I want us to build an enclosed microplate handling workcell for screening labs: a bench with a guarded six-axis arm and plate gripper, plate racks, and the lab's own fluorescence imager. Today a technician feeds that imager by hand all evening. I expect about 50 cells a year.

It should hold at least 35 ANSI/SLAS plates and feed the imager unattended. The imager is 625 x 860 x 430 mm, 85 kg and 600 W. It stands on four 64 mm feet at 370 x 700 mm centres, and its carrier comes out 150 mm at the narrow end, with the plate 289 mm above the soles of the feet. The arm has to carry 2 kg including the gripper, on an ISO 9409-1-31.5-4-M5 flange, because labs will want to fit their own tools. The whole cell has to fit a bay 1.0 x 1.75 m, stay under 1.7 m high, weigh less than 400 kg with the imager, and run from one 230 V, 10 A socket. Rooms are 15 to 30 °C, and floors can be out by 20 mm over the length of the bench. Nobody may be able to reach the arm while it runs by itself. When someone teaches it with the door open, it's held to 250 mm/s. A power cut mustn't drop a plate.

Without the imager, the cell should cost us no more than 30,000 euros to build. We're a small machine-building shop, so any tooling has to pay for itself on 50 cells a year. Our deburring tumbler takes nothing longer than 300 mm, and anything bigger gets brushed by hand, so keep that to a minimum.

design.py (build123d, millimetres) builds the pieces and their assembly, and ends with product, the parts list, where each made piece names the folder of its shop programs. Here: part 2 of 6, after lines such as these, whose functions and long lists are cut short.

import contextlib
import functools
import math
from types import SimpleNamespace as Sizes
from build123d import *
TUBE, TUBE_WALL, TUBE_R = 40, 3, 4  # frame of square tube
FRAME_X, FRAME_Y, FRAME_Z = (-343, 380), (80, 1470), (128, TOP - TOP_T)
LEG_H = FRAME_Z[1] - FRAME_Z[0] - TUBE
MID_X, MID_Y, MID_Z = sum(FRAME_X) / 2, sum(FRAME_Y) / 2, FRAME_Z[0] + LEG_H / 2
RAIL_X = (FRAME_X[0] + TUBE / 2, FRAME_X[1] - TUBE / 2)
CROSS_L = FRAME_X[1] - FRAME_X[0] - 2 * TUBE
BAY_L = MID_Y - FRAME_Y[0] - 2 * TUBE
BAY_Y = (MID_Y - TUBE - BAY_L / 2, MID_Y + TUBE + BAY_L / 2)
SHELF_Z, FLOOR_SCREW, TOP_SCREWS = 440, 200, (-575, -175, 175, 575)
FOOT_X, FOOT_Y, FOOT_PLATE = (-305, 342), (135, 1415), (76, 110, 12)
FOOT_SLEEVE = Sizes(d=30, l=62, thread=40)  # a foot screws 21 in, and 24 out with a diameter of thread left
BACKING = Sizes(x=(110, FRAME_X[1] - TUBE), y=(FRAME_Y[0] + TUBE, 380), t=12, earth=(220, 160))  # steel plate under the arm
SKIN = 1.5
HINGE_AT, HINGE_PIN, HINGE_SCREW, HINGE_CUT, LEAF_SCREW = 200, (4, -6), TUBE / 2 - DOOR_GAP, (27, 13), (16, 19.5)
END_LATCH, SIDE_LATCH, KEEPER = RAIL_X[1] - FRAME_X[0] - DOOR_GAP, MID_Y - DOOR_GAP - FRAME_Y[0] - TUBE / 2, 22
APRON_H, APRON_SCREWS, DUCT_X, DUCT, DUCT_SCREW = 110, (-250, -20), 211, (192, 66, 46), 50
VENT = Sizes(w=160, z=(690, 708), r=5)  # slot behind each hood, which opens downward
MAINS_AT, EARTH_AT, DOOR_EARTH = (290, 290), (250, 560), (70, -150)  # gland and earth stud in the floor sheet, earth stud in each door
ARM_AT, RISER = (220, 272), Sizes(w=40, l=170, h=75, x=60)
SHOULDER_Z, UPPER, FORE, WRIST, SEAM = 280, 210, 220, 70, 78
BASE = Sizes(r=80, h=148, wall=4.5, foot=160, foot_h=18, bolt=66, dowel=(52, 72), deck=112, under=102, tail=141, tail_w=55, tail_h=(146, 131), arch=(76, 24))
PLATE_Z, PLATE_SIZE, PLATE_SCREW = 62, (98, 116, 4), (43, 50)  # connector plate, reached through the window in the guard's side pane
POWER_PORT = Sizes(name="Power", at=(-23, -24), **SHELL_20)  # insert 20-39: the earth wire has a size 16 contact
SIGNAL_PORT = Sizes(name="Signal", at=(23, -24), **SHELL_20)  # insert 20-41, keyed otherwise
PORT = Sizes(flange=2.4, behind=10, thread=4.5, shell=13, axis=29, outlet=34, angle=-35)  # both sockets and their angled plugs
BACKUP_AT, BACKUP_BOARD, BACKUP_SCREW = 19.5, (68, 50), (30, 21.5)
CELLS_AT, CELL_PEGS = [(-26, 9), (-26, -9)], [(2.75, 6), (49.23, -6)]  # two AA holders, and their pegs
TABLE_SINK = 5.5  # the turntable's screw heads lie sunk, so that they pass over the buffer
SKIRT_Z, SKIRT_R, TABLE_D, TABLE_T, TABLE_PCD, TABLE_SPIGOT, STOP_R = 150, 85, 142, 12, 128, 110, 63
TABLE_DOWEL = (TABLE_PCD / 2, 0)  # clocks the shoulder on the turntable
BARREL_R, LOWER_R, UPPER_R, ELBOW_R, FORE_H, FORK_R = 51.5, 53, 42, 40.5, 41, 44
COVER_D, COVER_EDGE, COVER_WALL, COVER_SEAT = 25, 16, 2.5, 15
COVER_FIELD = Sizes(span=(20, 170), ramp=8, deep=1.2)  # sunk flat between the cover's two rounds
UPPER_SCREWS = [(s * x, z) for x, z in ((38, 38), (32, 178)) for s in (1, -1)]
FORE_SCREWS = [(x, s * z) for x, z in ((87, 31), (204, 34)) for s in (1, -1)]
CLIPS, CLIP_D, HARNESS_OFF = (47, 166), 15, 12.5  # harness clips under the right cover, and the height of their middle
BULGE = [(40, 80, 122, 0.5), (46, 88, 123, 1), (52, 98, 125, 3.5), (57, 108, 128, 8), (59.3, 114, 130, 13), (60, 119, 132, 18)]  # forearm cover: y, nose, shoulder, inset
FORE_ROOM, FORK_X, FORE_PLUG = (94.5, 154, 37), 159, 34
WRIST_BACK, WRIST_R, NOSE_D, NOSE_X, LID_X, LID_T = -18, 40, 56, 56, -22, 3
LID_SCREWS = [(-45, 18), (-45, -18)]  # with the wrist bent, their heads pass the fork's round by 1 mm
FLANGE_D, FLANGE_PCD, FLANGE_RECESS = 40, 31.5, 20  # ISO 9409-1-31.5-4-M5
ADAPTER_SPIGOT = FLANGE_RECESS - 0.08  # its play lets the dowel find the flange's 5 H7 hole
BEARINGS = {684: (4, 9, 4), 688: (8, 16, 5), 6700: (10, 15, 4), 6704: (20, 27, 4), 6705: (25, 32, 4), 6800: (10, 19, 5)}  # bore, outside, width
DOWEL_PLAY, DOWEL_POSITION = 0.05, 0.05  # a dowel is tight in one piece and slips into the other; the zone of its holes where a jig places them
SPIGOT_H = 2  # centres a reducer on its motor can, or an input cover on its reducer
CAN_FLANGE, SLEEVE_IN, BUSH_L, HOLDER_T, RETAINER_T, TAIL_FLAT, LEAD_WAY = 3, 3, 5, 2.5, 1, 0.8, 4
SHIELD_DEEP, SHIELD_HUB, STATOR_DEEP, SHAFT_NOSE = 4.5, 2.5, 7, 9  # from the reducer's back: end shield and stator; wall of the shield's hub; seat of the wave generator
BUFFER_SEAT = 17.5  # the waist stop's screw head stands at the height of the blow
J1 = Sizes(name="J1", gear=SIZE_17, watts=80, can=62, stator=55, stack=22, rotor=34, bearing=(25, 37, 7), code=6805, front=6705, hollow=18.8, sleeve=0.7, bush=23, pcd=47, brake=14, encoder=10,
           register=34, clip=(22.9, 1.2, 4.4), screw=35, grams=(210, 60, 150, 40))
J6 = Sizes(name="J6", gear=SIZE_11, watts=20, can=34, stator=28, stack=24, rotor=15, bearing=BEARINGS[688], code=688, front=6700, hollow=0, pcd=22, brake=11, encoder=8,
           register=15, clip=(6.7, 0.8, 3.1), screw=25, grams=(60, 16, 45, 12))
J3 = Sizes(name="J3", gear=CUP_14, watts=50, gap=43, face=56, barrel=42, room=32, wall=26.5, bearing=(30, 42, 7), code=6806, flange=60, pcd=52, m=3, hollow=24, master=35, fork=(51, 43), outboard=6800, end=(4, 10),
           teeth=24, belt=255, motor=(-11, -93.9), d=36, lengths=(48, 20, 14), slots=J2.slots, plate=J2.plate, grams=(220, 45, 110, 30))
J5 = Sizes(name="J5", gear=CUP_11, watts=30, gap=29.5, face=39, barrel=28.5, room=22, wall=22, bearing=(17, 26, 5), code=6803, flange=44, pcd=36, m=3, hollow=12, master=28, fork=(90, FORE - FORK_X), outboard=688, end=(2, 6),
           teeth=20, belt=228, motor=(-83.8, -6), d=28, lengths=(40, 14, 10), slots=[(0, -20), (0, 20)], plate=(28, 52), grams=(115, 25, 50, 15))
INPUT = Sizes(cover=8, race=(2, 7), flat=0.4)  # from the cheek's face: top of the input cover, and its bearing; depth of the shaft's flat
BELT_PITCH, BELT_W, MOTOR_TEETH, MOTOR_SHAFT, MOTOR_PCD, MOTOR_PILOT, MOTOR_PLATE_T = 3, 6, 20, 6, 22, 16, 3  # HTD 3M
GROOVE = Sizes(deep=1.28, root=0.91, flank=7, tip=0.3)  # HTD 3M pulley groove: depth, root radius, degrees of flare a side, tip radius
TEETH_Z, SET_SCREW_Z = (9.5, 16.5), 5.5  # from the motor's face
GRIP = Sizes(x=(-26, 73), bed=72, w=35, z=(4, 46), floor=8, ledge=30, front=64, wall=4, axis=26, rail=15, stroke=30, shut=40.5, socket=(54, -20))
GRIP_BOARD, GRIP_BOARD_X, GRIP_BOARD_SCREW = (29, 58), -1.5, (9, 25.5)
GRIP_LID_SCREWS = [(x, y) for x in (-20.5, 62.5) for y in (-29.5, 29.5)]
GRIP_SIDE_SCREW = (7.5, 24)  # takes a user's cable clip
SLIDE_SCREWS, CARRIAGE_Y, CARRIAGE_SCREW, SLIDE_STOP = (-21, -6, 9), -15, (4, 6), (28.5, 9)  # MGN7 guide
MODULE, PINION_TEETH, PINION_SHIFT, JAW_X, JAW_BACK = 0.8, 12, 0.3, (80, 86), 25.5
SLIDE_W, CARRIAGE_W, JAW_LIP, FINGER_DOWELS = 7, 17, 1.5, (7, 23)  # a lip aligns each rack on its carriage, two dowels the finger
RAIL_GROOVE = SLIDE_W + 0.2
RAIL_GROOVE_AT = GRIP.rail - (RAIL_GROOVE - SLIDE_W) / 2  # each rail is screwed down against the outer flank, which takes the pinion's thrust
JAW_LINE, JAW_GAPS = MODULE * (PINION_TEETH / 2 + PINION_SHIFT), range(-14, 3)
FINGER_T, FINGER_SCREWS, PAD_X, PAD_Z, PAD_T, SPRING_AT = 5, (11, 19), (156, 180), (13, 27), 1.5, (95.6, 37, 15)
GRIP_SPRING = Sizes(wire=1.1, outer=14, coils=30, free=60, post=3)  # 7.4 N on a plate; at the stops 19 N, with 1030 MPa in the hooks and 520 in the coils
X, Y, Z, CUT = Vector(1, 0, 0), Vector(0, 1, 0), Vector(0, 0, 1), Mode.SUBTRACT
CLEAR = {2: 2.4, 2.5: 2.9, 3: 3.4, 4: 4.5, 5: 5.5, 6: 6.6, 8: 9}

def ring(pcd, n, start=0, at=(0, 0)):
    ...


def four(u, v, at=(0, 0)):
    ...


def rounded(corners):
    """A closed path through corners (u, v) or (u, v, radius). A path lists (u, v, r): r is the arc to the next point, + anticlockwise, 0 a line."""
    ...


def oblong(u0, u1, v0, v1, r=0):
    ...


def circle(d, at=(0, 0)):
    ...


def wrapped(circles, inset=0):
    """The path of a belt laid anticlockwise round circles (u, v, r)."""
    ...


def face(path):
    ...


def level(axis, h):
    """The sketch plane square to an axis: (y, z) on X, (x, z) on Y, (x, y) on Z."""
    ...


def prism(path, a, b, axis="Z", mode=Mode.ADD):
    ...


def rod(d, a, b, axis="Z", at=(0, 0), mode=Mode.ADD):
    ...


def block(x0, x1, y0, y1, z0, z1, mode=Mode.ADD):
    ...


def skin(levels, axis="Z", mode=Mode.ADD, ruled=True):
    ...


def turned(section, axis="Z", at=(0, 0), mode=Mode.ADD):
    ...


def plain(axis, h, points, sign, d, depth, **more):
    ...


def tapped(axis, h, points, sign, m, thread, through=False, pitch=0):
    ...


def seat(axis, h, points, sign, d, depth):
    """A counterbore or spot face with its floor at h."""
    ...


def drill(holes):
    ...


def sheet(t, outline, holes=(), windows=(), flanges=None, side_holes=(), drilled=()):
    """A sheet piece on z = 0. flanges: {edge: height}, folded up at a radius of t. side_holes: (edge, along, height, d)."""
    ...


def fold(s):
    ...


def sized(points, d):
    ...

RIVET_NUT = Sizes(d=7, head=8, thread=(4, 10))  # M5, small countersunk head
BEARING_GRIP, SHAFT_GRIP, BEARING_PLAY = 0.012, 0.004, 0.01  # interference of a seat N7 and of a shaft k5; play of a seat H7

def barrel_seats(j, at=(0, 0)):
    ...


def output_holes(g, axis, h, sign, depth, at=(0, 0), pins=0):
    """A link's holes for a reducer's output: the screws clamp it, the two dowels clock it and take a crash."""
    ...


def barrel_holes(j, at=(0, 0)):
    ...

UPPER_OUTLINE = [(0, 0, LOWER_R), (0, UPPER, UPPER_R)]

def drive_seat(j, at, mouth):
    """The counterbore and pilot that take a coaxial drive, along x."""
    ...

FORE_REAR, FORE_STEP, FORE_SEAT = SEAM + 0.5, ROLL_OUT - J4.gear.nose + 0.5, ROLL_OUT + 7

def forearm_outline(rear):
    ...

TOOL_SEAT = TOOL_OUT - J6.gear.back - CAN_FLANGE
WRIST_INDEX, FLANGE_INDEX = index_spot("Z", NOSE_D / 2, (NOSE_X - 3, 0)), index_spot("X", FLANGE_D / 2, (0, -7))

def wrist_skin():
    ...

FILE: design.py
@functools.cache
def wrist_cores():
    j, wide = J5, J6.gear.flange / 2 - 2
    room = [(WRIST_BACK, 0, WRIST_R - 5), (TOOL_SEAT - 15, -22, 6), (TOOL_SEAT - 15, 22, 6)]
    window = lambda inset: oblong(-47 + inset, -27 - inset, inset - 14, 14 - inset, 7)
    with BuildPart() as p:
        skin([(1 - j.room, wrapped(room, 0.5)), (0, wrapped(room)), (j.room - 1.6, wrapped(room, 0.5))], "Y")
        skin([(-50, window(1)), (0, window(0)), (50, window(1))], "Y")
        turned([(0, 15), (J6.can / 2 - 2.5, 15), (J6.can / 2 - 2.5, TOOL_SEAT + 1.5), (wide, TOOL_SEAT + 2), (wide, NOSE_X + 24), (0, NOSE_X + 26)], "X")
    return [p.part]


def wrist_holes():
    g, floor = J6.gear, J5.barrel - LID_T
    return (barrel_holes(J5) + tapped("X", TOOL_SEAT, ring(g.pcd, g.n, g.start), -1, g.m, 9.5, True)
            + tapped("Y", floor, LID_SCREWS, -1, 3, 5, True) + tapped("Y", -floor, LID_SCREWS, 1, 3, 5, True))


def make_wrist():
    with BuildPart() as p:
        add(wrist_skin())
        add(wrist_cores(), mode=CUT)
        block(-70, NOSE_X, -J5.barrel, J5.barrel, -60, 60, Mode.INTERSECT)
        for side in (1, -1):
            block(-70, LID_X, side * (J5.barrel - LID_T), side * 40, -60, 60, CUT)
        barrel_seats(J5)
        drive_seat(J6, TOOL_SEAT, NOSE_X)
        drill(wrist_holes() + WRIST_INDEX)
    return p.part


# ---------------------------------------------------------------- arm: covers and plates
def dish(inset):
    f, (a, b), top = COVER_FIELD, COVER_FIELD.span, COVER_D - inset
    with BuildPart() as p:
        prism(wrapped(UPPER_OUTLINE, inset), 0, top)
        fillet(p.faces().sort_by(Axis.Z)[-1].edges(), COVER_EDGE - inset)
        prism(rounded([(a - f.ramp, top + f.deep), (a + f.ramp, top - f.deep), (b - f.ramp, top - f.deep), (b + f.ramp, top + f.deep)]), -LOWER_R, LOWER_R, "X", CUT)
    return p.part


def make_upper_arm_cover():
    with BuildPart() as room:
        add(dish(COVER_WALL))
        for x, y in UPPER_SCREWS:
            prism(oblong(*sorted((x - math.copysign(5.5, x), x + math.copysign(25, x))), y - 5.5, y + 5.5, 5), 0, COVER_D, mode=CUT)
    with BuildPart() as p:
        add(dish(0))
        add(room.part, mode=CUT)
        drill(plain("Z", 0, UPPER_SCREWS, 1, CLEAR[4], COVER_SEAT) + seat("Z", COVER_SEAT, UPPER_SCREWS, -1, 8, COVER_D - COVER_SEAT))
    return p.part


def bulge(wall):
    rows = [(y - J5.face - wall * (k + 1) / len(BULGE) - 2 * (wall and not k), nose, shoulder, inset) for k, (y, nose, shoulder, inset) in enumerate(BULGE)]
    plan = lambda nose, shoulder, inset: [(nose + 10, 0, 10), (shoulder + 14, inset - 28.2, 14), (FORE, 0, FORK_R - inset), (shoulder + 14, 28.2 - inset, 14)]
    with BuildPart() as p:
        skin([(z, wrapped(plan(*row), wall)) for z, *row in rows], ruled=False)
    return p.part


def make_forearm_cover():
    plate = J3.barrel - J5.face
    with BuildPart() as room:
        add(bulge(COVER_WALL))
        for x, y in FORE_SCREWS[2:]:
            prism(oblong(x - 4.5, x + 4.5, *sorted((y - math.copysign(4.5, y), y + math.copysign(20, y))), 4), -5, 30, mode=CUT)
    with BuildPart() as p:
        prism(forearm_outline(FORE_REAR), 0, plate)
        add(bulge(0))
        add(room.part, mode=CUT)
        drill(plain("Z", plate, FORE_SCREWS[:2], -1, CLEAR[3], plate, sink=6.8) + plain("Z", 0, FORE_SCREWS[2:], 1, CLEAR[3], 11) + seat("Z", 11, FORE_SCREWS[2:], -1, 6.5, 12))
    return p.part


def wrist_lid():
    r, x = WRIST_R - 3, LID_X - 0.3
    h = math.sqrt(r * r - (x - WRIST_BACK) ** 2)
    s = sheet(LID_T, [], drilled=plain("Z", LID_T, LID_SCREWS, -1, CLEAR[3], LID_T, sink=6.8))
    s.path = [(x, -h, 0), (x, h, r), (WRIST_BACK - r, 0, r)]
    return s


def make_wrist_lid():
    with BuildPart() as p:
        prism(wrist_lid().path, 0, LID_T)
        drill(wrist_lid().drilled)
    return p.part


def port_screws(port, at=(0, 0)):
    return four(port.screws / 2, port.screws / 2, at)


def connector_plate():
    (w, h, t), ports = PLATE_SIZE, (POWER_PORT, SIGNAL_PORT)
    return sheet(t, sized(four(w / 2, h / 2), 4), sized(four(*PLATE_SCREW), CLEAR[4]) + [(*port.at, port.shell + 0.4) for port in ports],
                 drilled=tapped("Z", t, [p for port in ports for p in port_screws(port, port.at)], -1, 3, t, True) + plain("Z", t, four(*BACKUP_SCREW, (0, BACKUP_AT)), -1, 4.2, t))


def make_connector_plate():
    with BuildPart() as p:
        fold(connector_plate())
    return p.part


def motor_plate(j):  # slid in its slots to tension the belt
    du, dv, d = (1.2, 0, CLEAR[3]) if j is J5 else (0, 1.2, CLEAR[4])
    slots = [oblong(u - du - d / 2, u + du + d / 2, v - dv - d / 2, v + dv + d / 2, d / 2) for u, v in j.slots]
    return sheet(MOTOR_PLATE_T, sized(four(j.plate[0] / 2, j.plate[1] / 2), 8), [(0, 0, MOTOR_PILOT + 0.2)], slots, drilled=plain("Z", MOTOR_PLATE_T, ring(MOTOR_PCD, 4, 45), -1, 3.2, MOTOR_PLATE_T))


def make_motor_plate(j):
    with BuildPart() as p:
        fold(motor_plate(j))
    return p.part


def make_backup_board():  # keeps the encoders' positions while the supply is off
    with BuildPart() as p:
        prism(oblong(-BACKUP_BOARD[0] / 2, BACKUP_BOARD[0] / 2, -BACKUP_BOARD[1] / 2, BACKUP_BOARD[1] / 2), 0, 1.6)
        drill(plain("Z", 0, four(*BACKUP_SCREW), 1, 3.2, 1.6) + plain("Z", 0, [(x + u, y + v) for x, y in CELLS_AT for u, v in CELL_PEGS], 1, 2.6, 1.6))
    return p.part


# ---------------------------------------------------------------- arm: turned pieces
WAIST_OUT = BASE.deck + CAN_FLANGE + J1.gear.back


def turntable_section():
    low, r = SKIRT_Z - TABLE_T, J1.gear.out / 2 + 0.02
    return [(10, WAIST_OUT + BUSH_L), (J1.bush / 2, WAIST_OUT + BUSH_L), (J1.bush / 2, WAIST_OUT, 0.5), (r, WAIST_OUT), (r, low, 0.5), (TABLE_D / 2, low, 0.5), (TABLE_D / 2, SKIRT_Z, 0.5), (TABLE_SPIGOT / 2 - 0.02, SKIRT_Z),
            (TABLE_SPIGOT / 2 - 0.02, SKIRT_Z + 3, 0.5), (48, SKIRT_Z + 3), (48, SKIRT_Z - 1), (10, SKIRT_Z - 1, 1)]


def turntable_holes():
    return (output_holes(J1.gear, "Z", WAIST_OUT, 1, SKIRT_Z - 1 - WAIST_OUT) + plain("Z", SKIRT_Z - TABLE_T, [TABLE_DOWEL], 1, 4.98, TABLE_T, ream=True)
            + plain("Z", SKIRT_Z, ring(TABLE_PCD, 4, 45), -1, CLEAR[5], TABLE_T) + seat("Z", SKIRT_Z - TABLE_T + TABLE_SINK, ring(TABLE_PCD, 4, 45), 1, 10, TABLE_SINK)
            + tapped("Z", SKIRT_Z, [(0, STOP_R)], -1, 6, TABLE_T, True))


def make_turntable():
    with BuildPart() as p:
        turned(turntable_section())
        drill(turntable_holes())
    return p.part


def trunnion_section(j):
    bore, outside, width = j.bearing
    pilot, shoulder = outside / 2 + 0.99, j.barrel - j.face
    return [(j.hollow / 2, shoulder - width, 0.5), (bore / 2 - 0.005, shoulder - width, 0.5), (bore / 2 - 0.005, shoulder), (bore / 2 + 1.3, shoulder), (bore / 2 + 1.3, shoulder + 3),
            (pilot, shoulder + 3, 0.5), (pilot, 0), (j.flange / 2, 0, 0.3), (j.flange / 2, 3, 0.3), (j.hollow / 2, 3, 1.5)]


def trunnion_holes(j):
    return plain("Z", 3, ring(j.pcd, 4, 45), -1, CLEAR[j.m], 3)


def make_trunnion(j):
    with BuildPart() as p:
        turned(trunnion_section(j))
        drill(trunnion_holes(j))
    return p.part


def stations(j):
    """Depths in a coaxial drive: reducer's back, stator's back, bearing's back, can's back, brake's back, encoder's back."""
    out = [-j.gear.back]
    for length in (STATOR_DEEP + j.stack, j.bearing[2], 2, j.brake, j.encoder):
        out.append(out[-1] - length)
    return out


def motor_can_section(j):
    front, floor, race, back = stations(j)[:4]
    r = j.bearing[1] / 2
    return [(r - 1.5, back, 0.3), (j.can / 2 - 0.01, back, 0.5), (j.can / 2 - 0.01, front - CAN_FLANGE), (j.gear.flange / 2, front - CAN_FLANGE, 0.3), (j.gear.flange / 2, front, 0.3),
            (j.gear.spigot / 2 + 0.005, front, 0.3), (j.gear.spigot / 2 + 0.005, front - SHIELD_DEEP), (j.stator / 2 + 0.02, front - SHIELD_DEEP, 0.3), (j.stator / 2 + 0.02, floor), (r + BEARING_PLAY / 2, floor, 0.3), (r + BEARING_PLAY / 2, race), (r - 1.5, race)]


def motor_can_holes(j):
    front, floor, _, back = stations(j)[:4]
    g = j.gear
    return (plain("Z", front, ring(g.pcd, g.n, g.start), -1, CLEAR[g.m], CAN_FLANGE) + tapped("Z", back, ring(j.pcd, 2), 1, 3, floor - back, True)
            + plain("Z", back, [(0, j.pcd / 2)], 1, LEAD_WAY, floor - back))  # way for the motor's lead


def make_motor_can(j):
    with BuildPart() as p:
        turned(motor_can_section(j))
        drill(motor_can_holes(j))
    return p.part


def end_shield_section(j):
    front, seat_r, rim = stations(j)[0], (BEARINGS[j.front][1] + BEARING_PLAY) / 2, j.gear.spigot / 2 + 0.012
    low, web_top = front - SHIELD_DEEP, front - SPIGOT_H
    return [(seat_r, low, 0.3), (rim, low, 0.3), (rim, web_top, 0.2), (seat_r + SHIELD_HUB, web_top), (seat_r + SHIELD_HUB, front, 0.3), (seat_r, front, 0.3)]


def make_end_shield(j):  # pressed into the bore that centres the reducer; its hub pushes the reducer's lip ring home
    with BuildPart() as p:
        turned(end_shield_section(j))
    return p.part


def retainer_outline(j):
    """A ring, notched for the motor's lead."""
    r, w, y = j.stator / 2 - 0.2, LEAD_WAY / 2 + 0.5, j.pcd / 2
    h = math.sqrt(r * r - w * w)
    return [(w, h, 0), (w, y, -w), (0, y - w, -w), (-w, y, 0), (-w, h, r), (-r, 0, r), (0, -r, r), (r, 0, r)]


def lip_bore(j):
    return j.bearing[1] - 3


def make_bearing_retainer(j):  # under the stator's rim; shuts the outer ring in its seat
    with BuildPart() as p:
        prism(retainer_outline(j), 0, RETAINER_T)
        rod(lip_bore(j), 0, RETAINER_T, mode=CUT)
    return p.part


def shaft_tail(j):
    """The rotor shaft behind its bearing: radius, end, the flat and where it starts, and the circlip's groove."""
    race, end, r = stations(j)[2], stations(j)[-1] + 0.3, j.bearing[0] / 2 - 0.5
    return Sizes(r=r, end=end, flat=r - TAIL_FLAT, start=race - 2, groove=(end + 1.2, end + 1.3 + j.clip[1]))


def rotor_seats(j):
    """Diameter and both ends of the seats of the rear bearing, the front bearing and the wave generator."""
    front, floor, race = stations(j)[:3]
    return [(j.bearing[0] + SHAFT_GRIP, race - 0.5, floor), (BEARINGS[j.front][0] + SHAFT_GRIP, front - SHIELD_DEEP, front), (j.gear.bore + j.gear.tight, front, front + SHAFT_NOSE)]


def rotor_shaft_section(j, stock=0):
    """stock: left on the three seats for grinding."""
    (front, floor, race), tail = stations(j)[:3], shaft_tail(j)
    rear, neck, nose = (d / 2 + stock for d, _, _ in rotor_seats(j))
    inner, body, shoulder, collar = j.hollow / 2, j.bearing[0] / 2 + 1, BEARINGS[j.front][0] / 2 + 0.6, front - STATOR_DEEP
    return [(inner, tail.end), (tail.r - 0.015, tail.end, 0.3), (tail.r - 0.015, race - 0.9), (rear, race), (rear, floor), (body, floor, 0.2), (body, collar), (body + 1, collar), (body + 1, collar + 2),
            (shoulder, collar + 2), (shoulder, front - SHIELD_DEEP), (neck, front - SHIELD_DEEP), (neck, front, 0.3), (nose, front), (nose, front + SHAFT_NOSE, 0.4), (inner, front + SHAFT_NOSE)]


def make_rotor_shaft(j):
    tail = shaft_tail(j)
    (a, b), root = tail.groove, j.clip[0] / 2
    with BuildPart() as p:
        turned(rotor_shaft_section(j))
        turned([(root, a), (tail.r, a), (tail.r, b), (root, b)], mode=CUT)
        block(tail.flat, tail.r, -tail.r, tail.r, tail.end, tail.start, CUT)
    return p.part


def sleeve_span(j):
    return stations(j)[-1] - SLEEVE_IN, SLEEVE_IN


def make_cable_sleeve(j):  # stands still, and keeps the harness off the rotor shaft; holder and bush cover its ends
    with BuildPart() as p:
        rod(j.gear.way, *sleeve_span(j))
        rod(j.gear.way - 2 * j.sleeve, *sleeve_span(j), mode=CUT)
    return p.part


def sleeve_holder_section(j):
    top, r, room = stations(j)[-1], j.gear.way / 2, shaft_tail(j).r + 1
    low = top - HOLDER_T
    return [(room, top - 0.3), (room, top + 0.8), (j.register / 2 - 0.015, top + 0.8, 0.2), (j.register / 2 - 0.015, top), (j.can / 2 - 1, top, 0.3), (j.can / 2 - 1, low, 0.3), (r + 3, low), (r + 3, low - 3, 0.8),
            (r + 1.5, low - 3), (r + 0.5, low - 2.7), (r - 0.2, low - 2), (r - j.sleeve, low - 1), (r - j.sleeve, top - SLEEVE_IN), (r + 0.02, top - SLEEVE_IN), (r + 0.02, top - 0.3)]


def tail_holes(j, a, b, way=LEAD_WAY):
    """For the two screws and the two leads of a coaxial drive."""
    return plain("Z", a, ring(j.pcd, 2), -1, CLEAR[3], a - b) + plain("Z", a, ring(j.pcd, 2, 90), -1, way, a - b)


def sleeve_holder_holes(j):
    return tail_holes(j, stations(j)[-1], stations(j)[-1] - HOLDER_T, LEAD_WAY + 2)


def make_sleeve_holder(j):  # centred on the encoder, with a flared mouth
    with BuildPart() as p:
        turned(sleeve_holder_section(j))
        drill(sleeve_holder_holes(j))
    return p.part


def sleeve_bush_section(j):
    r, outer, lip = j.gear.way / 2, j.bush / 2 + 0.04, SLEEVE_IN + 0.5
    return [(r + 0.1, 0, 0.4), (outer, 0), (outer, BUSH_L, 0.3), (r - j.sleeve, BUSH_L, 1), (r - j.sleeve, lip), (r + 0.1, lip)]


def make_sleeve_bush(j):  # turns with the link, and carries the sleeve's front end
    with BuildPart() as p:
        turned(sleeve_bush_section(j))
    return p.part


def tip_radius(teeth):
    return teeth * BELT_PITCH / math.tau - 0.38


def groove_path(teeth):
    """The groove on +x, anticlockwise: tip radius, flank, root, flank, tip radius, and the land to the next groove."""
    g, tip, flare = GROOVE, tip_radius(teeth), math.radians(GROOVE.flank)
    along, across = Vector(math.cos(flare), math.sin(flare)), Vector(-math.sin(flare), math.cos(flare))
    foot = Vector(tip - g.deep + g.root, 0) + across * g.root
    off = foot.dot(across) + g.tip
    centre = across * off + along * math.sqrt((tip - g.tip) ** 2 - off ** 2)
    side = [foot, centre - across * g.tip, centre.normalized() * tip]
    points = [(p.X, -p.Y) for p in side[::-1]] + [(tip - g.deep, 0)] + [(p.X, p.Y) for p in side]
    return [(*p, r) for p, r in zip(points, (g.tip, 0, -g.root, -g.root, 0, g.tip, tip))]


def grooves(teeth):
    outline = [(*turn(p, (0, 0), 360 * k / teeth), p[2]) for k in range(teeth) for p in groove_path(teeth)]
    waste = Face(face(circle(2 * tip_radius(teeth) + 1)).outer_wire(), [face(outline).outer_wire()])
    extrude(Pos(0, 0, TEETH_Z[0]) * waste, amount=TEETH_Z[1] - TEETH_Z[0], dir=Z, mode=CUT)


def motor_pulley_section():
    r, (low, high) = tip_radius(MOTOR_TEETH), TEETH_Z
    return [(MOTOR_SHAFT / 2 + 0.01, 2.5), (7, 2.5, 0.3), (7, low - 1), (11, low - 1), (11, low), (r, low), (r, high), (5.5, high), (5.5, high + 1), (MOTOR_SHAFT / 2 + 0.01, high + 1)]


def motor_pulley_holes():
    return tapped("X", 7, [(0, SET_SCREW_Z)], -1, 3, 4.5, True)


def make_motor_pulley():
    with BuildPart() as p:
        turned(motor_pulley_section())
        grooves(MOTOR_TEETH)
        drill(motor_pulley_holes())
    return p.part


PULLEY_FLANGE = (22, 11.1, 1)


def make_pulley_flange():
    with BuildPart() as p:
        rod(PULLEY_FLANGE[0], 0, PULLEY_FLANGE[2])
        rod(PULLEY_FLANGE[1], 0, PULLEY_FLANGE[2], mode=CUT)
    return p.part


def input_shaft(g):
    """From the cheek's face: both faces of the inboard bearing, the shaft's step and its end, which stay 0.2 short of them, and the flat."""
    inner = g.hub - g.seat
    race = inner - BEARINGS[g.inboard][2]
    return Sizes(race=race, inner=inner, step=inner + 0.2, end=race + 0.2, flat=g.bore / 2 - INPUT.flat)


def input_seats(j):
    """Diameter and both ends of the seats of the inboard bearing, the wave generator and the outboard bearing."""
    g, s, step = j.gear, input_shaft(j.gear), INPUT.race[0] + 0.2
    return [(BEARINGS[g.inboard][0] + SHAFT_GRIP / 2, s.end, s.step), (g.bore - 0.02, s.step, step), (BEARINGS[j.outboard][0] + SHAFT_GRIP, step, INPUT.race[1])]


def input_pulley_section(j, stock=0):
    """stock: left on the three seats for grinding."""
    r, (low, high), s = tip_radius(j.teeth), TEETH_Z, input_shaft(j.gear)
    small, middle, large = (d / 2 + stock for d, _, _ in input_seats(j))
    (_, a, b), collar = input_seats(j)[-1], BEARINGS[j.outboard][0] / 2 + 1.2
    return [(0, s.end), (small, s.end, 0.2), (small, s.step), (middle, s.step, 0.2), (middle, a), (large, a, 0.2), (large, b), (collar, b), (collar, low - 1),
            (r + 1.5, low - 1), (r + 1.5, low), (r, low), (r, high), (0, high)]


def input_pulley_holes(j):
    return tapped("Z", input_shaft(j.gear).end, [(0, 0)], 1, j.end[0], j.end[1] + 0.5)


def make_input_pulley(j):  # in one with the input shaft; its end screw clamps both inner rings and the wave generator between them
    s = input_shaft(j.gear)
    with BuildPart() as p:
        turned(input_pulley_section(j))
        grooves(j.teeth)
        block(s.flat, j.gear.bore, -j.gear.bore, j.gear.bore, s.step, INPUT.race[0] - 0.5, CUT)
        drill(input_pulley_holes(j))
    return p.part


def input_cover_section(j):
    g, (a, b), r = j.gear, INPUT.race, BEARINGS[j.outboard][1] / 2
    back, seat_r = g.back - g.seat, r + BEARING_PLAY / 2
    return [(seat_r, a, 0.3), (r + 2.5, a, 0.3), (r + 2.5, back - SPIGOT_H), (g.spigot / 2 - 0.01, back - SPIGOT_H, 0.3), (g.spigot / 2 - 0.01, back), (g.flange / 2, back, 0.3), (g.flange / 2, INPUT.cover, 0.3),
            (r - 1, INPUT.cover, 0.2), (r - 1, b), (seat_r, b)]


def input_cover_holes(j):
    g = j.gear
    return plain("Z", INPUT.cover, ring(g.pcd, g.n, g.start), -1, CLEAR[g.m], INPUT.cover + g.seat - g.back)


def make_input_cover(j):  # shuts the reducer, and carries the bearing next to the belt
    with BuildPart() as p:
        turned(input_cover_section(j))
        drill(input_cover_holes(j))
    return p.part


def make_belt(j):
    reach = math.hypot(*j.motor)
    wheels = [(0, 0, tip_radius(j.teeth) + 0.02), (reach, 0, tip_radius(MOTOR_TEETH) + 0.02)]
    inner, z = wrapped(wheels), sum(TEETH_Z) / 2
    with BuildPart() as p:
        prism(wrapped(wheels, -1.1), z - BELT_W / 2, z + BELT_W / 2)
        toothed = []
        for (u, v, r), after in zip(inner, inner[1:] + inner[:1]):
            toothed.append((u, v, r))
            run = Vector(after[0] - u, after[1] - v)
            for s in range(7, int(run.length) - 8, BELT_PITCH) if not r else ():  # teeth on the free runs only
                a, b = (Vector(u, v) + run.normalized() * t for t in (s, s + 1.7))
                toothed += [(a.X, a.Y, -0.86), (b.X, b.Y, 0)]
        prism(toothed, z - BELT_W / 2, z + BELT_W / 2, mode=CUT)
    return p.part


def tool_flange_section():
    r = J6.gear.out / 2 + 0.02
    return [(0, -12), (r, -12), (r, -13.5, 0.3), (25, -13.5, 0.3), (25, -10.5, 0.3), (FLANGE_D / 2, -10.5), (FLANGE_D / 2, 0, 0.5), (FLANGE_RECESS / 2 + 0.005, 0, 0.5), (FLANGE_RECESS / 2 + 0.005, -7), (0, -7)]


def tool_flange_holes():
    return (output_holes(J6.gear, "Z", -7, -1, 5, pins=90) + tapped("Z", 0, ring(FLANGE_PCD, 4, 45), -1, 5, 13.5, True)
            + plain("Z", 0, [(FLANGE_PCD / 2, 0)], -1, 5, 13.5, ream=True))


def make_tool_flange():
    with BuildPart() as p:
        turned(tool_flange_section())
        drill(tool_flange_holes() + FLANGE_INDEX)
    return p.part


# ---------------------------------------------------------------- arm: bought drive parts
def reducer_race(g):
    """Radii of the output hub and of its roller row, and the row's depths."""
    return g.out / 2, g.out / 2 + 2.5, -g.nose - 2, -g.hub


def make_reducer_case(g):
    (hub, row, a, b), r = reducer_race(g), g.spigot / 2
    if g.inboard:
        rear = [(r, -g.back), (r, SPIGOT_H + 0.5 - g.back), (hub + 0.05, SPIGOT_H + 0.5 - g.back)]
    else:
        tip = 0.3 - SPIGOT_H - g.back
        rear = [(r - 0.005, -g.back), (r - 0.005, tip, 0.3), (r - 2, tip), (r - 2, -g.back), (hub + 0.05, -g.back)]
    with BuildPart() as p:
        turned([(hub + 0.05, -g.nose), (g.pilot / 2 - 0.01, -g.nose, 0.5), (g.pilot / 2 - 0.01, -g.seat), (g.flange / 2, -g.seat, 0.3), (g.flange / 2, -g.back, 0.3), *rear,
                (hub + 0.05, b - 0.05), (row + 0.05, b - 0.05), (row + 0.05, a + 0.05), (hub + 0.05, a + 0.05)])
        turned([(g.pilot / 2 - 1.2, 2 - g.seat), (g.pilot / 2, 2 - g.seat), (g.pilot / 2, 4 - g.seat), (g.pilot / 2 - 1.2, 4 - g.seat)], mode=CUT)
        drill(plain("Z", -g.seat, ring(g.pcd, g.n, g.start), -1, CLEAR[g.m], g.back - g.seat))
    return p.part


def make_reducer_seal(g):  # 1.5 mm O-ring, which the bore squeezes by a fifth
    with BuildPart() as p:
        with Locations((0, 0, 3 - g.seat)):
            Torus(g.pilot / 2 - 0.45, 0.75)
    return p.part


def make_reducer_shield(g):  # steel-cased lip ring that keeps the grease from the motor
    with BuildPart() as p:
        turned([(g.bore / 2 + 2.55, -g.back), (g.out / 2 + 0.07, -g.back), (g.out / 2 + 0.07, 2 - g.back, 0.3), (g.bore / 2 + 2.55, 2 - g.back)])
    return p.part


def reducer_output_holes(g):
    return plain("Z", 0, ring(g.out_pcd, g.n, g.start), -1, g.out_m, g.tap, through=False, flat=True, tap=g.out_m, thread=g.tap)


def make_reducer_output(g):
    hub, row, a, b = reducer_race(g)
    way = g.way / 2 + 0.4 if g.way else 0
    with BuildPart() as p:
        turned([(way, 0), (hub, 0, 0.4), (hub, a), (row, a), (row, b), (hub, b), (hub, 2.5 - g.back), (hub - 0.8, 2.5 - g.back), (hub - 0.8, b), (way, b)])
        if g.inboard:
            bore, outside, width = BEARINGS[g.inboard]
            rod(outside + 0.01, b, b + width + 0.05, mode=CUT)
            rod(outside - 1.5, b, b + width + 0.75 * bore, mode=CUT)
        drill([Sizes(**{**vars(h), "tap": 0}) for h in reducer_output_holes(g)] + plain("Z", 0, ring(g.out_pcd, 2), -1, g.pin[0] - 0.02, g.pin[1] / 2, through=False, flat=True))
    return p.part


def make_cup_generator(g):  # from the cheek's face; its bore has a flat
    s, r, top = input_shaft(g), g.bore / 2, INPUT.race[0]
    collar, cam = BEARINGS[g.inboard][0] / 2 + 1.2, g.out / 2 - 0.85
    with BuildPart() as p:
        turned([(r, s.inner), (collar, s.inner), (collar, s.inner + 1), (r + 2.5, s.inner + 1), (r + 2.5, top - 5.5), (cam, top - 5.5), (cam, top - 0.5), (r + 2, top - 0.5), (r + 2, top), (r, top)])
        block(s.flat + 0.01, r + 0.5, -r / 2 - 0.5, r / 2 + 0.5, s.inner + 1, top - 1)
    return p.part


def make_wave_generator(g):
    hub, _, _, b = reducer_race(g)
    with BuildPart() as p:
        turned([(g.bore / 2, b - 0.3), (g.bore / 2 + 2.5, b - 0.3), (g.bore / 2 + 2.5, b - 2), (hub - 0.85, b - 2), (hub - 0.85, 2.05 - g.back), (g.bore / 2 + 2.5, 2.05 - g.back), (g.bore / 2 + 2.5, -g.back), (g.bore / 2, -g.back, 0.3)])
    return p.part


def make_stator(j):
    front, floor = stations(j)[:2]
    r = j.rotor / 2 + 0.4
    with BuildPart() as p:
        turned([(r, floor + 2), (j.stator / 2 - 1.5, floor + 2), (j.stator / 2 - 1.5, floor + RETAINER_T), (j.stator / 2, floor + RETAINER_T), (j.stator / 2, front - STATOR_DEEP, 0.3), (r, front - STATOR_DEEP)])
        prism(oblong(-LEAD_WAY / 2 - 0.4, LEAD_WAY / 2 + 0.4, j.pcd / 2 - 1.6, j.pcd / 2 + 1.8, 1.5), floor, floor + 2)  # the lead's outlet, in the retainer's notch
    return p.part


def make_rotor(j):
    front, floor = stations(j)[:2]
    with BuildPart() as p:
        turned([(j.bearing[0] / 2 + 1.02, floor + 2), (j.rotor / 2, floor + 2), (j.rotor / 2, front - STATOR_DEEP), (j.bearing[0] / 2 + 1.02, front - STATOR_DEEP, 0.3)])
    return p.part

def tail_unit(j, a, b, spigot):
    """The fixed part of a brake or encoder on the rotor's tail, from depth a to b; it centres in what lies before it, and centres what follows."""
    hub, disc, mid, r = j.bearing[0] / 2 + 1.3, j.pcd / 2 - 2.4, a + (b - a) / 3, spigot / 2 - 0.01
    turned([(hub, a + 1.2), (r, a + 1.2, 0.2), (r, a), (j.can / 2 - 1, a), (j.can / 2 - 1, b, 0.5), (j.register / 2, b), (j.register / 2, mid - 1.2), (disc, mid - 1.2), (disc, mid + 1.2), (hub, mid + 1.2)])
    drill(tail_holes(j, a, b)[:3])


def tail_hub(j, a, b, front, back):
    """The turning part of that unit. The hubs sit on the shaft's flat, end to end between the bearing and the circlip."""
    tail, disc, mid = shaft_tail(j), j.pcd / 2 - 2.7, a + (b - a) / 3
    r = tail.r
    turned([(r, front - 1), (r + 0.55, front), (r + 1.5, front), (r + 1.5, mid + 1), (disc, mid + 1), (disc, mid - 1), (r + 1.5, mid - 1), (r + 1.5, back), (r, back)])
    half = math.sqrt(r * r - tail.flat ** 2)
    block(tail.flat + 0.02, r + 0.2, -half, half, back, min(front - 1, tail.start - 0.5))


def make_brake(j):
    with BuildPart() as p:
        tail_unit(j, *stations(j)[3:5], lip_bore(j))
    return p.part


def make_brake_disc(j):
    race, a, b = stations(j)[2:5]
    with BuildPart() as p:
        tail_hub(j, a, b, race, b)
    return p.part


def make_encoder(j):
    a, b = stations(j)[4:]
    with BuildPart() as p:
        tail_unit(j, a, b, j.register)
        for at in ring(j.pcd, 2, 90):  # bushes for both leads
            turned([(LEAD_WAY / 2, b), (LEAD_WAY / 2 + 0.9, b), (LEAD_WAY / 2 + 0.9, b - 3), (LEAD_WAY / 2, b - 3, 0.4)], at=at)
    return p.part


def make_encoder_disc(j):
    a, b = stations(j)[4:]
    with BuildPart() as p:
        tail_hub(j, a, b, a, shaft_tail(j).groove[1])
    return p.part


SERVO_SOCKETS, SERVO_SOCKET_H = (-5.5, 5.5), 4  # one for motor and brake, one for the encoder


def servo_holes():
    return plain("Z", 0, ring(MOTOR_PCD, 4, 45), -1, 3, 5, through=False, flat=True, tap=3, thread=5)


def make_servo(j):
    length, r = j.lengths[0], MOTOR_SHAFT / 2 + 0.03
    with BuildPart() as p:
        turned([(r, 2), (MOTOR_PILOT / 2, 2, 0.3), (MOTOR_PILOT / 2, 0), (j.d / 2, 0, 0.5), (j.d / 2, -length, 0.5), (r, -length), (r, 5.95 - length), (j.d / 4 + 0.4, 5.95 - length), (j.d / 4 + 0.4, -6.95), (r, -6.95)])
        drill([Sizes(**{**vars(h), "tap": 0}) for h in servo_holes()])
    return p.part


def make_servo_rotor(j):
    length, brake, _ = j.lengths
    with BuildPart() as p:
        turned([(0, TEETH_Z[1] + 1), (MOTOR_SHAFT / 2, TEETH_Z[1] + 1, 0.4), (MOTOR_SHAFT / 2, 4 - sum(j.lengths)), (0, 4 - sum(j.lengths))])
        rod(j.d / 2, 6 - length, -7)
        rod(j.d - 8, -length - brake / 2 - 1, -length - brake / 2 + 1)
        rod(j.d - 12, -length - brake - 4, -length - brake - 3)
        block(MOTOR_SHAFT / 2 - 0.5, 5, -5, 5, 3, 20, CUT)
    return p.part


def make_servo_brake(j):
    a, b = -j.lengths[0], -j.lengths[0] - j.lengths[1]
    r, mid = MOTOR_SHAFT / 2 + 0.3, (a + b) / 2
    with BuildPart() as p:
        turned([(r, a), (j.d / 2, a, 0.5), (j.d / 2, b, 0.5), (r, b), (r, mid - 1.2), (j.d / 2 - 3.7, mid - 1.2), (j.d / 2 - 3.7, mid + 1.2), (r, mid + 1.2)])
    return p.part


def make_servo_encoder(j):
    a, b = -j.lengths[0] - j.lengths[1], -sum(j.lengths)
    with BuildPart() as p:
        turned([(j.d / 2 - 4, a), (j.d / 2 - 1, a), (j.d / 2 - 1, b, 1), (0, b), (0, b + 2), (j.d / 2 - 4, b + 2)])
        for x in SERVO_SOCKETS:
            prism(oblong(x - 4, x + 4, -6, 6, 1), b - SERVO_SOCKET_H, b)
    return p.part


def make_stop_buffer():
    with BuildPart() as p:
        turned([(3.1, 0), (8, 0), (8, 24, 1), (5.1, 24), (5.1, BUFFER_SEAT), (3.1, BUFFER_SEAT)])
    return p.part


def make_blanking_plug():
    with BuildPart() as p:
        turned([(0, 1), (FORE_PLUG / 2 + 1.5, 1, 0.5), (FORE_PLUG / 2 + 1.5, 0), (FORE_PLUG / 2 + 0.25, 0), (FORE_PLUG / 2 + 0.25, -4.5, 0.5), (FORE_PLUG / 2 - 1.5, -4.5), (FORE_PLUG / 2 - 1.5, -0.5), (0, -0.5)])
    return p.part


def make_cable_grommet():
    r, reach = J5.hollow / 2, 3 + J5.face - J5.barrel + J5.bearing[2]
    with BuildPart() as p:
        turned([(r - 1.2, -reach), (r + 0.15, -reach, 0.4), (r + 0.15, 0), (r + 2.5, 0), (r + 2.5, 1, 0.3), (r - 1.2, 1, 0.6)])
    return p.part


def make_harness_clip():
    with BuildPart() as p:
        rod(CLIP_D + 1.6, -4, 4, "Y", (-16, HARNESS_OFF))
        block(-18, 5, -4, 4, 0, 1)
        block(-18, -14, -4, 4, 0, HARNESS_OFF - CLIP_D / 2)
        rod(CLIP_D, -4, 4, "Y", (-16, HARNESS_OFF), CUT)
        rod(CLEAR[4], 0, 1, mode=CUT)
    return p.part


def make_harness_connector(c):  # plug and socket mated, power and signal in chambers of their own
    with BuildPart() as p:
        prism(oblong(-c.half[0], c.half[0], -c.half[1], c.half[1], 1), 0, c.h)
        prism(wrapped(sized(c.ears, 3.5)), 0, 3)
        drill(plain("Z", 0, c.ears, 1, CLEAR[3], 3))
    return p.part


def make_port_plug():  # the gripper is electric, so the arm's air ports are shut
    with BuildPart() as p:
        turned([(0, -4), (2.5, -4, 0.4), (2.5, 0), (4, 0), (4, 7), (3, 7), (3, 8), (4, 8), (4, 9), (0, 9)])
        prism(rounded(ring(9.2, 6)), 0, 2)
    return p.part


def make_user_socket():
    with BuildPart() as p:
        turned([(0, -6), (6, -6), (6, 0), (8, 0), (8, 4, 0.5), (6, 4), (6, 13), (4, 13), (4, 6), (0, 6)])
    return p.part


def make_user_plug():
    with BuildPart() as p:
        turned([(0, 6), (4, 6), (4, 13), (6, 13), (6, 7), (8.5, 7, 0.5), (8.5, 20, 0.5), (6.5, 20), (6.5, 36), (5, 40), (5, 44), (7, 44), (7, 49), (3, 49), (3, 52), (0, 52)])
    return p.part


def make_robot_socket(port):
    half = port.flange / 2
    with BuildPart() as p:
        rod(port.shell, -PORT.behind, PORT.shell)
        prism(oblong(-half, half, -half, half, 3), 0, PORT.flange)
        rod(port.shell - 4, PORT.thread, PORT.shell, mode=CUT)
        drill(plain("Z", 0, port_screws(port), 1, 3.2, PORT.flange))
    return p.part


def coupling_thread(port):
    return tapped("Z", PORT.thread, [(0, 0)], 1, port.shell, PORT.shell - PORT.thread, True, 1)


def make_robot_plug(port):
    r, low, top = port.shell / 2, PORT.thread, PORT.axis - 9
    with BuildPart() as p:
        turned([(0, low), (r - 2.05, low), (r - 2.05, PORT.shell), (r, PORT.shell), (r, low), (port.nut / 2, low, 0.5), (port.nut / 2, top, 1), (r - 1, top), (r - 1, PORT.axis + 10, 4), (0, PORT.axis + 10)])
        rod(16, 0, PORT.outlet, "X", (0, PORT.axis))
    return p.part


# ---------------------------------------------------------------- gripper: x along the fingers, z away from the tool flange
def adapter_section():
    return [(0, -3.5), (ADAPTER_SPIGOT / 2, -3.5, 0.5), (ADAPTER_SPIGOT / 2, 0), (25, 0, 0.5), (25, GRIP.z[0], 0.5), (7.98, GRIP.z[0]), (7.98, GRIP.z[0] + 3, 0.5), (0, GRIP.z[0] + 3)]


def adapter_holes():
    return plain("Z", GRIP.z[0], ring(FLANGE_PCD, 4, 45), -1, CLEAR[5], GRIP.z[0]) + plain("Z", GRIP.z[0], [(FLANGE_PCD / 2, 0)], -1, 4.97, GRIP.z[0], ream=True)


def make_gripper_adapter():
    with BuildPart() as p:
        turned(adapter_section())
        drill(adapter_holes())
    return p.part


GRIP_OUTLINE = [(GRIP.x[0], -GRIP.w, 6), (GRIP.x[1], -GRIP.w, 1.5), (GRIP.x[1], GRIP.w, 1.5), (GRIP.x[0], GRIP.w, 6)]


def gripper_pockets():
    g = GRIP
    x0, w = g.x[0] + g.wall, g.w - g.wall
    return oblong(x0, g.front, -w, w, 12), oblong(x0, 40, -20, 20, 12), oblong(16, g.front, -w, w, 12)


def slide_points(points):
    """Points (y, z) of the upper slide, and those of the lower one, half a turn round the pinion."""
    return [(s * y, GRIP.axis + s * z) for s in (1, -1) for y, z in points]


def gripper_housing_holes():
    g = GRIP
    floor = g.floor - g.z[0]
    return (plain("Z", g.z[0], ring(FLANGE_PCD, 4, 45), 1, CLEAR[5], floor) + plain("Z", g.z[0], [(0, 0)], 1, 16, floor, ream=True) + plain("Z", g.z[0], [(FLANGE_PCD / 2, 0)], 1, 5 + DOWEL_PLAY, floor, ream=True)
            + tapped("Z", g.z[0], [g.socket], 1, 8, floor, True, 1) + tapped("Z", g.z[1], GRIP_LID_SCREWS, -1, 3, 7) + tapped("Z", g.ledge, four(*GRIP_BOARD_SCREW, (GRIP_BOARD_X, 0)), -1, 2.5, 5.5)
            + plain("X", g.x[1], [(0, g.axis)], -1, 10, g.x[1] - g.front, ream=True) + plain("X", g.x[1], ring(17, 2, 0, (0, g.axis)), -1, CLEAR[2.5], g.x[1] - g.front)
            + tapped("X", g.bed, slide_points([(y, g.rail) for y in SLIDE_SCREWS]), -1, 2, 4.5) + tapped("X", g.x[1], slide_points([SLIDE_STOP]), -1, 2.5, 5)
            + tapped("Y", -g.w, [GRIP_SIDE_SCREW], 1, 3, 7))


def make_gripper_housing():
    upper, *lower = gripper_pockets()
    with BuildPart() as p:
        prism(rounded(GRIP_OUTLINE), *GRIP.z)
        prism(upper, GRIP.ledge, GRIP.z[1], mode=CUT)
        for pocket in lower:
            prism(pocket, GRIP.floor, GRIP.ledge, mode=CUT)
        for _, z in slide_points([(0, RAIL_GROOVE_AT)]):
            block(GRIP.bed, GRIP.x[1], -GRIP.w, GRIP.w, z - RAIL_GROOVE / 2, z + RAIL_GROOVE / 2, CUT)
        drill(gripper_housing_holes())
    return p.part


def gripper_lid():
    return sheet(2, GRIP_OUTLINE, sized(GRIP_LID_SCREWS, CLEAR[3]))


def make_gripper_lid():
    with BuildPart() as p:
        fold(gripper_lid())
    return p.part


def make_gripper_board():  # H-bridge; its current limit is 0.33 A to open and 0.15 A to shut, which gives 17 N of grip with the spring
    with BuildPart() as p:
        prism(oblong(-GRIP_BOARD[0] / 2, GRIP_BOARD[0] / 2, -GRIP_BOARD[1] / 2, GRIP_BOARD[1] / 2), 0, 1.6)
        drill(plain("Z", 0, four(*GRIP_BOARD_SCREW), 1, 2.7, 1.6))
    return p.part


def gripper_motor_holes():
    return plain("Z", 0, ring(17, 2), -1, 2.5, 4.5, through=False, flat=True, tap=2.5, thread=4.5)


def make_gripper_motor():
    with BuildPart() as p:
        turned([(2.03, 2), (4.99, 2, 0.3), (4.99, 0), (11, 0, 0.3), (11, -20), (10.6, -20), (10.6, -21), (11, -21), (11, -46, 1), (0, -46), (0, -8.05), (4.05, -8.05), (4.05, -5.95), (2.03, -5.95)])
        drill([Sizes(**{**vars(h), "tap": 0}) for h in gripper_motor_holes()])
    return p.part


def make_gripper_motor_shaft():
    with BuildPart() as p:
        turned([(0, -8), (4, -8), (4, -6), (1.99, -6), (1.99, JAW_X[1] - GRIP.front, 0.3), (0, JAW_X[1] - GRIP.front)])
        block(-3, 3, PINION_FLAT, 3, 6, 30, CUT)
    return p.part


PINION_L, PINION_BORE, PINION_FLAT, PINION_HUB, BACKLASH = 8, 4, 1.5, (8, 5), 0.06
PINION_D = MODULE * (PINION_TEETH + 2 + 2 * PINION_SHIFT)


def pinion_holes():
    return tapped("X", PINION_HUB[0] / 2, [(0, -PINION_HUB[1] / 2)], -1, 2, 2.4, True)


def make_pinion():
    pitch, angle = MODULE * PINION_TEETH / 2, math.radians(20)
    base, tip, root = pitch * math.cos(angle), PINION_D / 2, PINION_D / 2 - 2.25 * MODULE
    involute = lambda a: math.tan(a) - a
    thick = (MODULE * (math.pi / 2 + 2 * PINION_SHIFT * math.tan(angle)) - BACKLASH) / (2 * pitch) + involute(angle)
    flank = [(r, thick - involute(math.acos(base / r))) for r in (base + (tip - base) * k / 4 for k in range(5))]
    polar = lambda r, a: Vector(r * math.cos(a), r * math.sin(a))
    edges, step = [], math.tau / PINION_TEETH
    for mid in (k * step for k in range(PINION_TEETH)):
        rise, fall = [polar(r, mid - a) for r, a in flank], [polar(r, mid + a) for r, a in flank[::-1]]
        edges += [Edge.make_line(polar(root, mid - thick), rise[0]), Edge.make_spline(rise), Edge.make_three_point_arc(rise[-1], polar(tip, mid), fall[0]), Edge.make_spline(fall),
                  Edge.make_line(fall[-1], polar(root, mid + thick)), Edge.make_three_point_arc(polar(root, mid + thick), polar(root, mid + step / 2), polar(root, mid + step - thick))]
    with BuildPart() as p:
        extrude(Face(Wire(edges)), amount=PINION_L, dir=Z)
        rod(PINION_HUB[0], -PINION_HUB[1], 0)
        rod(PINION_BORE, -PINION_HUB[1], PINION_L, mode=CUT)
        drill(pinion_holes())
    return p.part


def jaw_holes():
    return (plain("X", JAW_X[1], four(*CARRIAGE_SCREW, (CARRIAGE_Y, GRIP.rail)), -1, CLEAR[2], JAW_X[1] - JAW_X[0]) + tapped("X", JAW_X[1], [SPRING_AT[1:]], -1, 3, JAW_X[1] - JAW_X[0], True)
            + tapped("Y", GRIP.shut, [(sum(JAW_X) / 2, z) for z in FINGER_SCREWS], -1, 3, 6)
            + plain("Y", GRIP.shut, [(sum(JAW_X) / 2, z) for z in FINGER_DOWELS], -1, 1.98, 4.5, through=False, ream=True))


def make_jaw_rack():
    pitch, slope = math.pi * MODULE, math.tan(math.radians(20))
    half = lambda depth: pitch / 4 + BACKLASH / 2 - depth * slope
    with BuildPart() as p:
        block(*JAW_X, -GRIP.shut, GRIP.shut, JAW_LINE - MODULE, JAW_BACK)
        block(JAW_X[0] - JAW_LIP, JAW_X[0], -GRIP.shut, GRIP.shut, GRIP.rail + CARRIAGE_W / 2, JAW_BACK)
        gaps = [face(rounded([(k * pitch + s * half(d), JAW_LINE + d) for s, d in ((-1, -MODULE), (1, -MODULE), (1, 1.25 * MODULE), (-1, 1.25 * MODULE))])) for k in JAW_GAPS]
        extrude([level("X", JAW_X[0]) * gap for gap in gaps], amount=JAW_X[1] - JAW_X[0], dir=X, mode=CUT)
        drill(jaw_holes())
    return p.part


def finger():
    (x0, x1), (z0, z1) = PAD_X, PAD_Z
    outline = [(JAW_X[0] - 2, -JAW_BACK, 2), (JAW_X[1] + 6, -JAW_BACK, 2), (JAW_X[1] + 6, z0 + 1, 3), (x0, z0 + 1), (x0, z0), (x1, z0, 1.5), (x1, z1, 1.5), (x0, z1, 1.5), (x0, z0 + 9, 1.5),
               (JAW_X[1] + 14, z0 + 9), (JAW_X[1] + 8, JAW_BACK), (JAW_X[0] - 2, JAW_BACK, 2)]
    both = lambda heights: [(sum(JAW_X) / 2, s * z) for s in (1, -1) for z in heights]
    return sheet(FINGER_T, outline, drilled=plain("Z", FINGER_T, both(FINGER_SCREWS), -1, CLEAR[3], FINGER_T) + plain("Z", FINGER_T, both(FINGER_DOWELS), -1, 2 + DOWEL_PLAY, FINGER_T, ream=True))


def make_finger():
    with BuildPart() as p:
        fold(finger())
    return p.part


def finger_pad():
    return sheet(PAD_T, sized(four((PAD_X[1] - PAD_X[0]) / 2 - 1, (PAD_Z[1] - PAD_Z[0]) / 2 - 1), 1.5))


def make_finger_pad():
    with BuildPart() as p:
        fold(finger_pad())
    return p.part


def make_slide_rail():  # MGN7
    x, w = GRIP.bed, SLIDE_W / 2
    with BuildPart() as p:
        prism(rounded([(x, -w), (x + 2.6, -w), (x + 3.2, -2.9), (x + 3.8, -w), (x + 4.8, -w), (x + 4.8, w), (x + 3.8, w), (x + 3.2, 2.9), (x + 2.6, w), (x, w)]), -28.5, 26, "Y")
        drill(plain("X", x + 4.8, [(y, 0) for y in SLIDE_SCREWS], -1, CLEAR[2], 4.8) + seat("X", x + 2.5, [(y, 0) for y in SLIDE_SCREWS], -1, 4.2, 2.3))
    return p.part


def carriage_holes():
    return plain("X", JAW_X[0], four(*CARRIAGE_SCREW, (CARRIAGE_Y, 0)), -1, 2, 2.6, through=False, flat=True, tap=2, thread=2.6)


def make_slide_carriage():  # MGN7C
    x = GRIP.bed
    with BuildPart() as p:
        block(x + 1.5, JAW_X[0], CARRIAGE_Y - 11.25, CARRIAGE_Y + 11.25, -CARRIAGE_W / 2, CARRIAGE_W / 2)
        prism(rounded([(x, -3.54), (x + 2.62, -3.54), (x + 3.2, -2.96), (x + 3.78, -3.54), (x + 4.85, -3.54), (x + 4.85, 3.54), (x + 3.78, 3.54), (x + 3.2, 2.96), (x + 2.62, 3.54), (x, 3.54)]), -40, 40, "Y", CUT)
        drill([Sizes(**{**vars(h), "tap": 0}) for h in carriage_holes()])
    return p.part


def make_spring_post():  # the hook lies in its groove
    h, r = SPRING_AT[0] - JAW_X[1], GRIP_SPRING.post / 2
    with BuildPart() as p:
        turned([(0, -5), (1.5, -5, 0.3), (1.5, 0), (2.5, 0), (2.5, h - 1.5), (r, h - 1.5), (r, h + 1.5), (2.5, h + 1.5), (2.5, h + 2.5), (0, h + 2.5)])
    return p.part


SPRING_FITTED = round(2 * math.hypot(*SPRING_AT[1:]) + GRIP_SPRING.post + 2 * GRIP_SPRING.wire, 2)  # over the hooks


def make_grip_spring():  # hooked on both posts; holds the plate when the supply fails; coils and hooks are drawn as their envelopes
    s = GRIP_SPRING
    r, inner = s.outer / 2, s.outer / 2 - s.wire
    with BuildPart() as p:
        turned([(inner, s.outer), (r, s.outer), (r, SPRING_FITTED - s.outer), (inner, SPRING_FITTED - s.outer)])
        for end, way in ((0, 1), (SPRING_FITTED, -1)):
            middle, root = end + way * r, end + way * s.outer
            prism([(-r, root, 0), (-r, middle, way * r), (r, middle, 0), (r, root, 0), (inner, root, 0), (inner, middle, -way * inner), (-inner, middle, 0), (-inner, root, 0)], -s.wire / 2, s.wire / 2, "Y")
    return p.part


def make_gripper_socket():
    with BuildPart() as p:
        turned([(0, -6), (4, -6), (4, 0), (6.5, 0), (6.5, 16, 1.5), (0, 16)])
        turned([(0, 0), (5, 0), (5, 8), (6, 8), (6, 18), (4.5, 18), (3, 28), (0, 28)], "X", (0, 10))
    return p.part


# ---------------------------------------------------------------- bench
def tube(axis, length, holes, u=TUBE, v=TUBE):
    """A length of box section about its middle, with holes for rivet nuts in its walls."""
    return Sizes(axis=axis, length=length, u=u, v=v, holes=holes)


def nut_holes(axis, h, points):
    return plain(axis, h, points, -1 if h > 0 else 1, RIVET_NUT.d, TUBE_WALL, sink=RIVET_NUT.head)


def box_section(t):
    prism(oblong(-t.u / 2, t.u / 2, -t.v / 2, t.v / 2, TUBE_R), -t.length / 2, t.length / 2, t.axis)
    prism(oblong(TUBE_WALL - t.u / 2, t.u / 2 - TUBE_WALL, TUBE_WALL - t.v / 2, t.v / 2 - TUBE_WALL, TUBE_R - TUBE_WALL), -t.length / 2, t.length / 2, t.axis, CUT)
    drill(t.holes)


CORNER_LEG = tube("Z", LEG_H, nut_holes("Y", -TUBE / 2, [(0, -HINGE_AT), (0, HINGE_AT)]) + nut_holes("X", -TUBE / 2, [(0, -KEEPER), (0, KEEPER)]))
MIDDLE_LEG = tube("Z", LEG_H, nut_holes("X", -TUBE / 2, four(TUBE / 2, HINGE_AT)), v=2 * TUBE)
TOP_RAIL = tube("Y", FRAME_Y[1] - FRAME_Y[0], nut_holes("Z", TUBE / 2, [(0, y) for y in TOP_SCREWS]))
BAY_RAIL = tube("Y", BAY_L, nut_holes("Z", TUBE / 2, [(0, -FLOOR_SCREW), (0, FLOOR_SCREW)]))
APRON_HOLES = [*APRON_SCREWS, DUCT_X - DUCT_SCREW, DUCT_X + DUCT_SCREW]
CROSS_RAIL = tube("X", CROSS_L, nut_holes("Y", -TUBE / 2, [(x - MID_X, 0) for x in APRON_HOLES]))


def make_frame_tube(t):
    with BuildPart() as p:
        box_section(t)
    return p.part


def make_sheet_piece(s):
    with BuildPart() as p:
        fold(s)
    return p.part


def plate(w, h, r=0, at=(0, 0)):
    return sized(four(w / 2, h / 2, at), r)


def vent_slot(x, z):
    return oblong(x - VENT.w / 2, x + VENT.w / 2, VENT.z[0] - z, VENT.z[1] - z, VENT.r)


ARM_BOLTS = four(BASE.bolt, BASE.bolt, ARM_AT)
FOOT_PLATE_SHEET = sheet(FOOT_PLATE[2], plate(*FOOT_PLATE[:2], 6), [(0, 0, FOOT_SLEEVE.d + 0.4)])
BACKING_SHEET = sheet(BACKING.t, [(BACKING.x[0], BACKING.y[0]), (BACKING.x[1], BACKING.y[0]), (BACKING.x[1], BACKING.y[1]), (BACKING.x[0], BACKING.y[1])],
                      drilled=plain("Z", BACKING.t, ARM_BOLTS, -1, CLEAR[8], BACKING.t) + tapped("Z", BACKING.t, [BACKING.earth], -1, 4, BACKING.t, True))
FLOOR_SHEET = sheet(SKIN, plate(FRAME_X[1] - FRAME_X[0], BAY_L - 4), sized(four(RAIL_X[1] - MID_X, FLOOR_SCREW), CLEAR[5]) + [(x - MID_X, y - BAY_Y[0], d) for (x, y), d in ((MAINS_AT, 16.4), (EARTH_AT, CLEAR[4]))], flanges={0: 15, 2: 15})
BACK_W = MID_Y - FRAME_Y[0] - 1
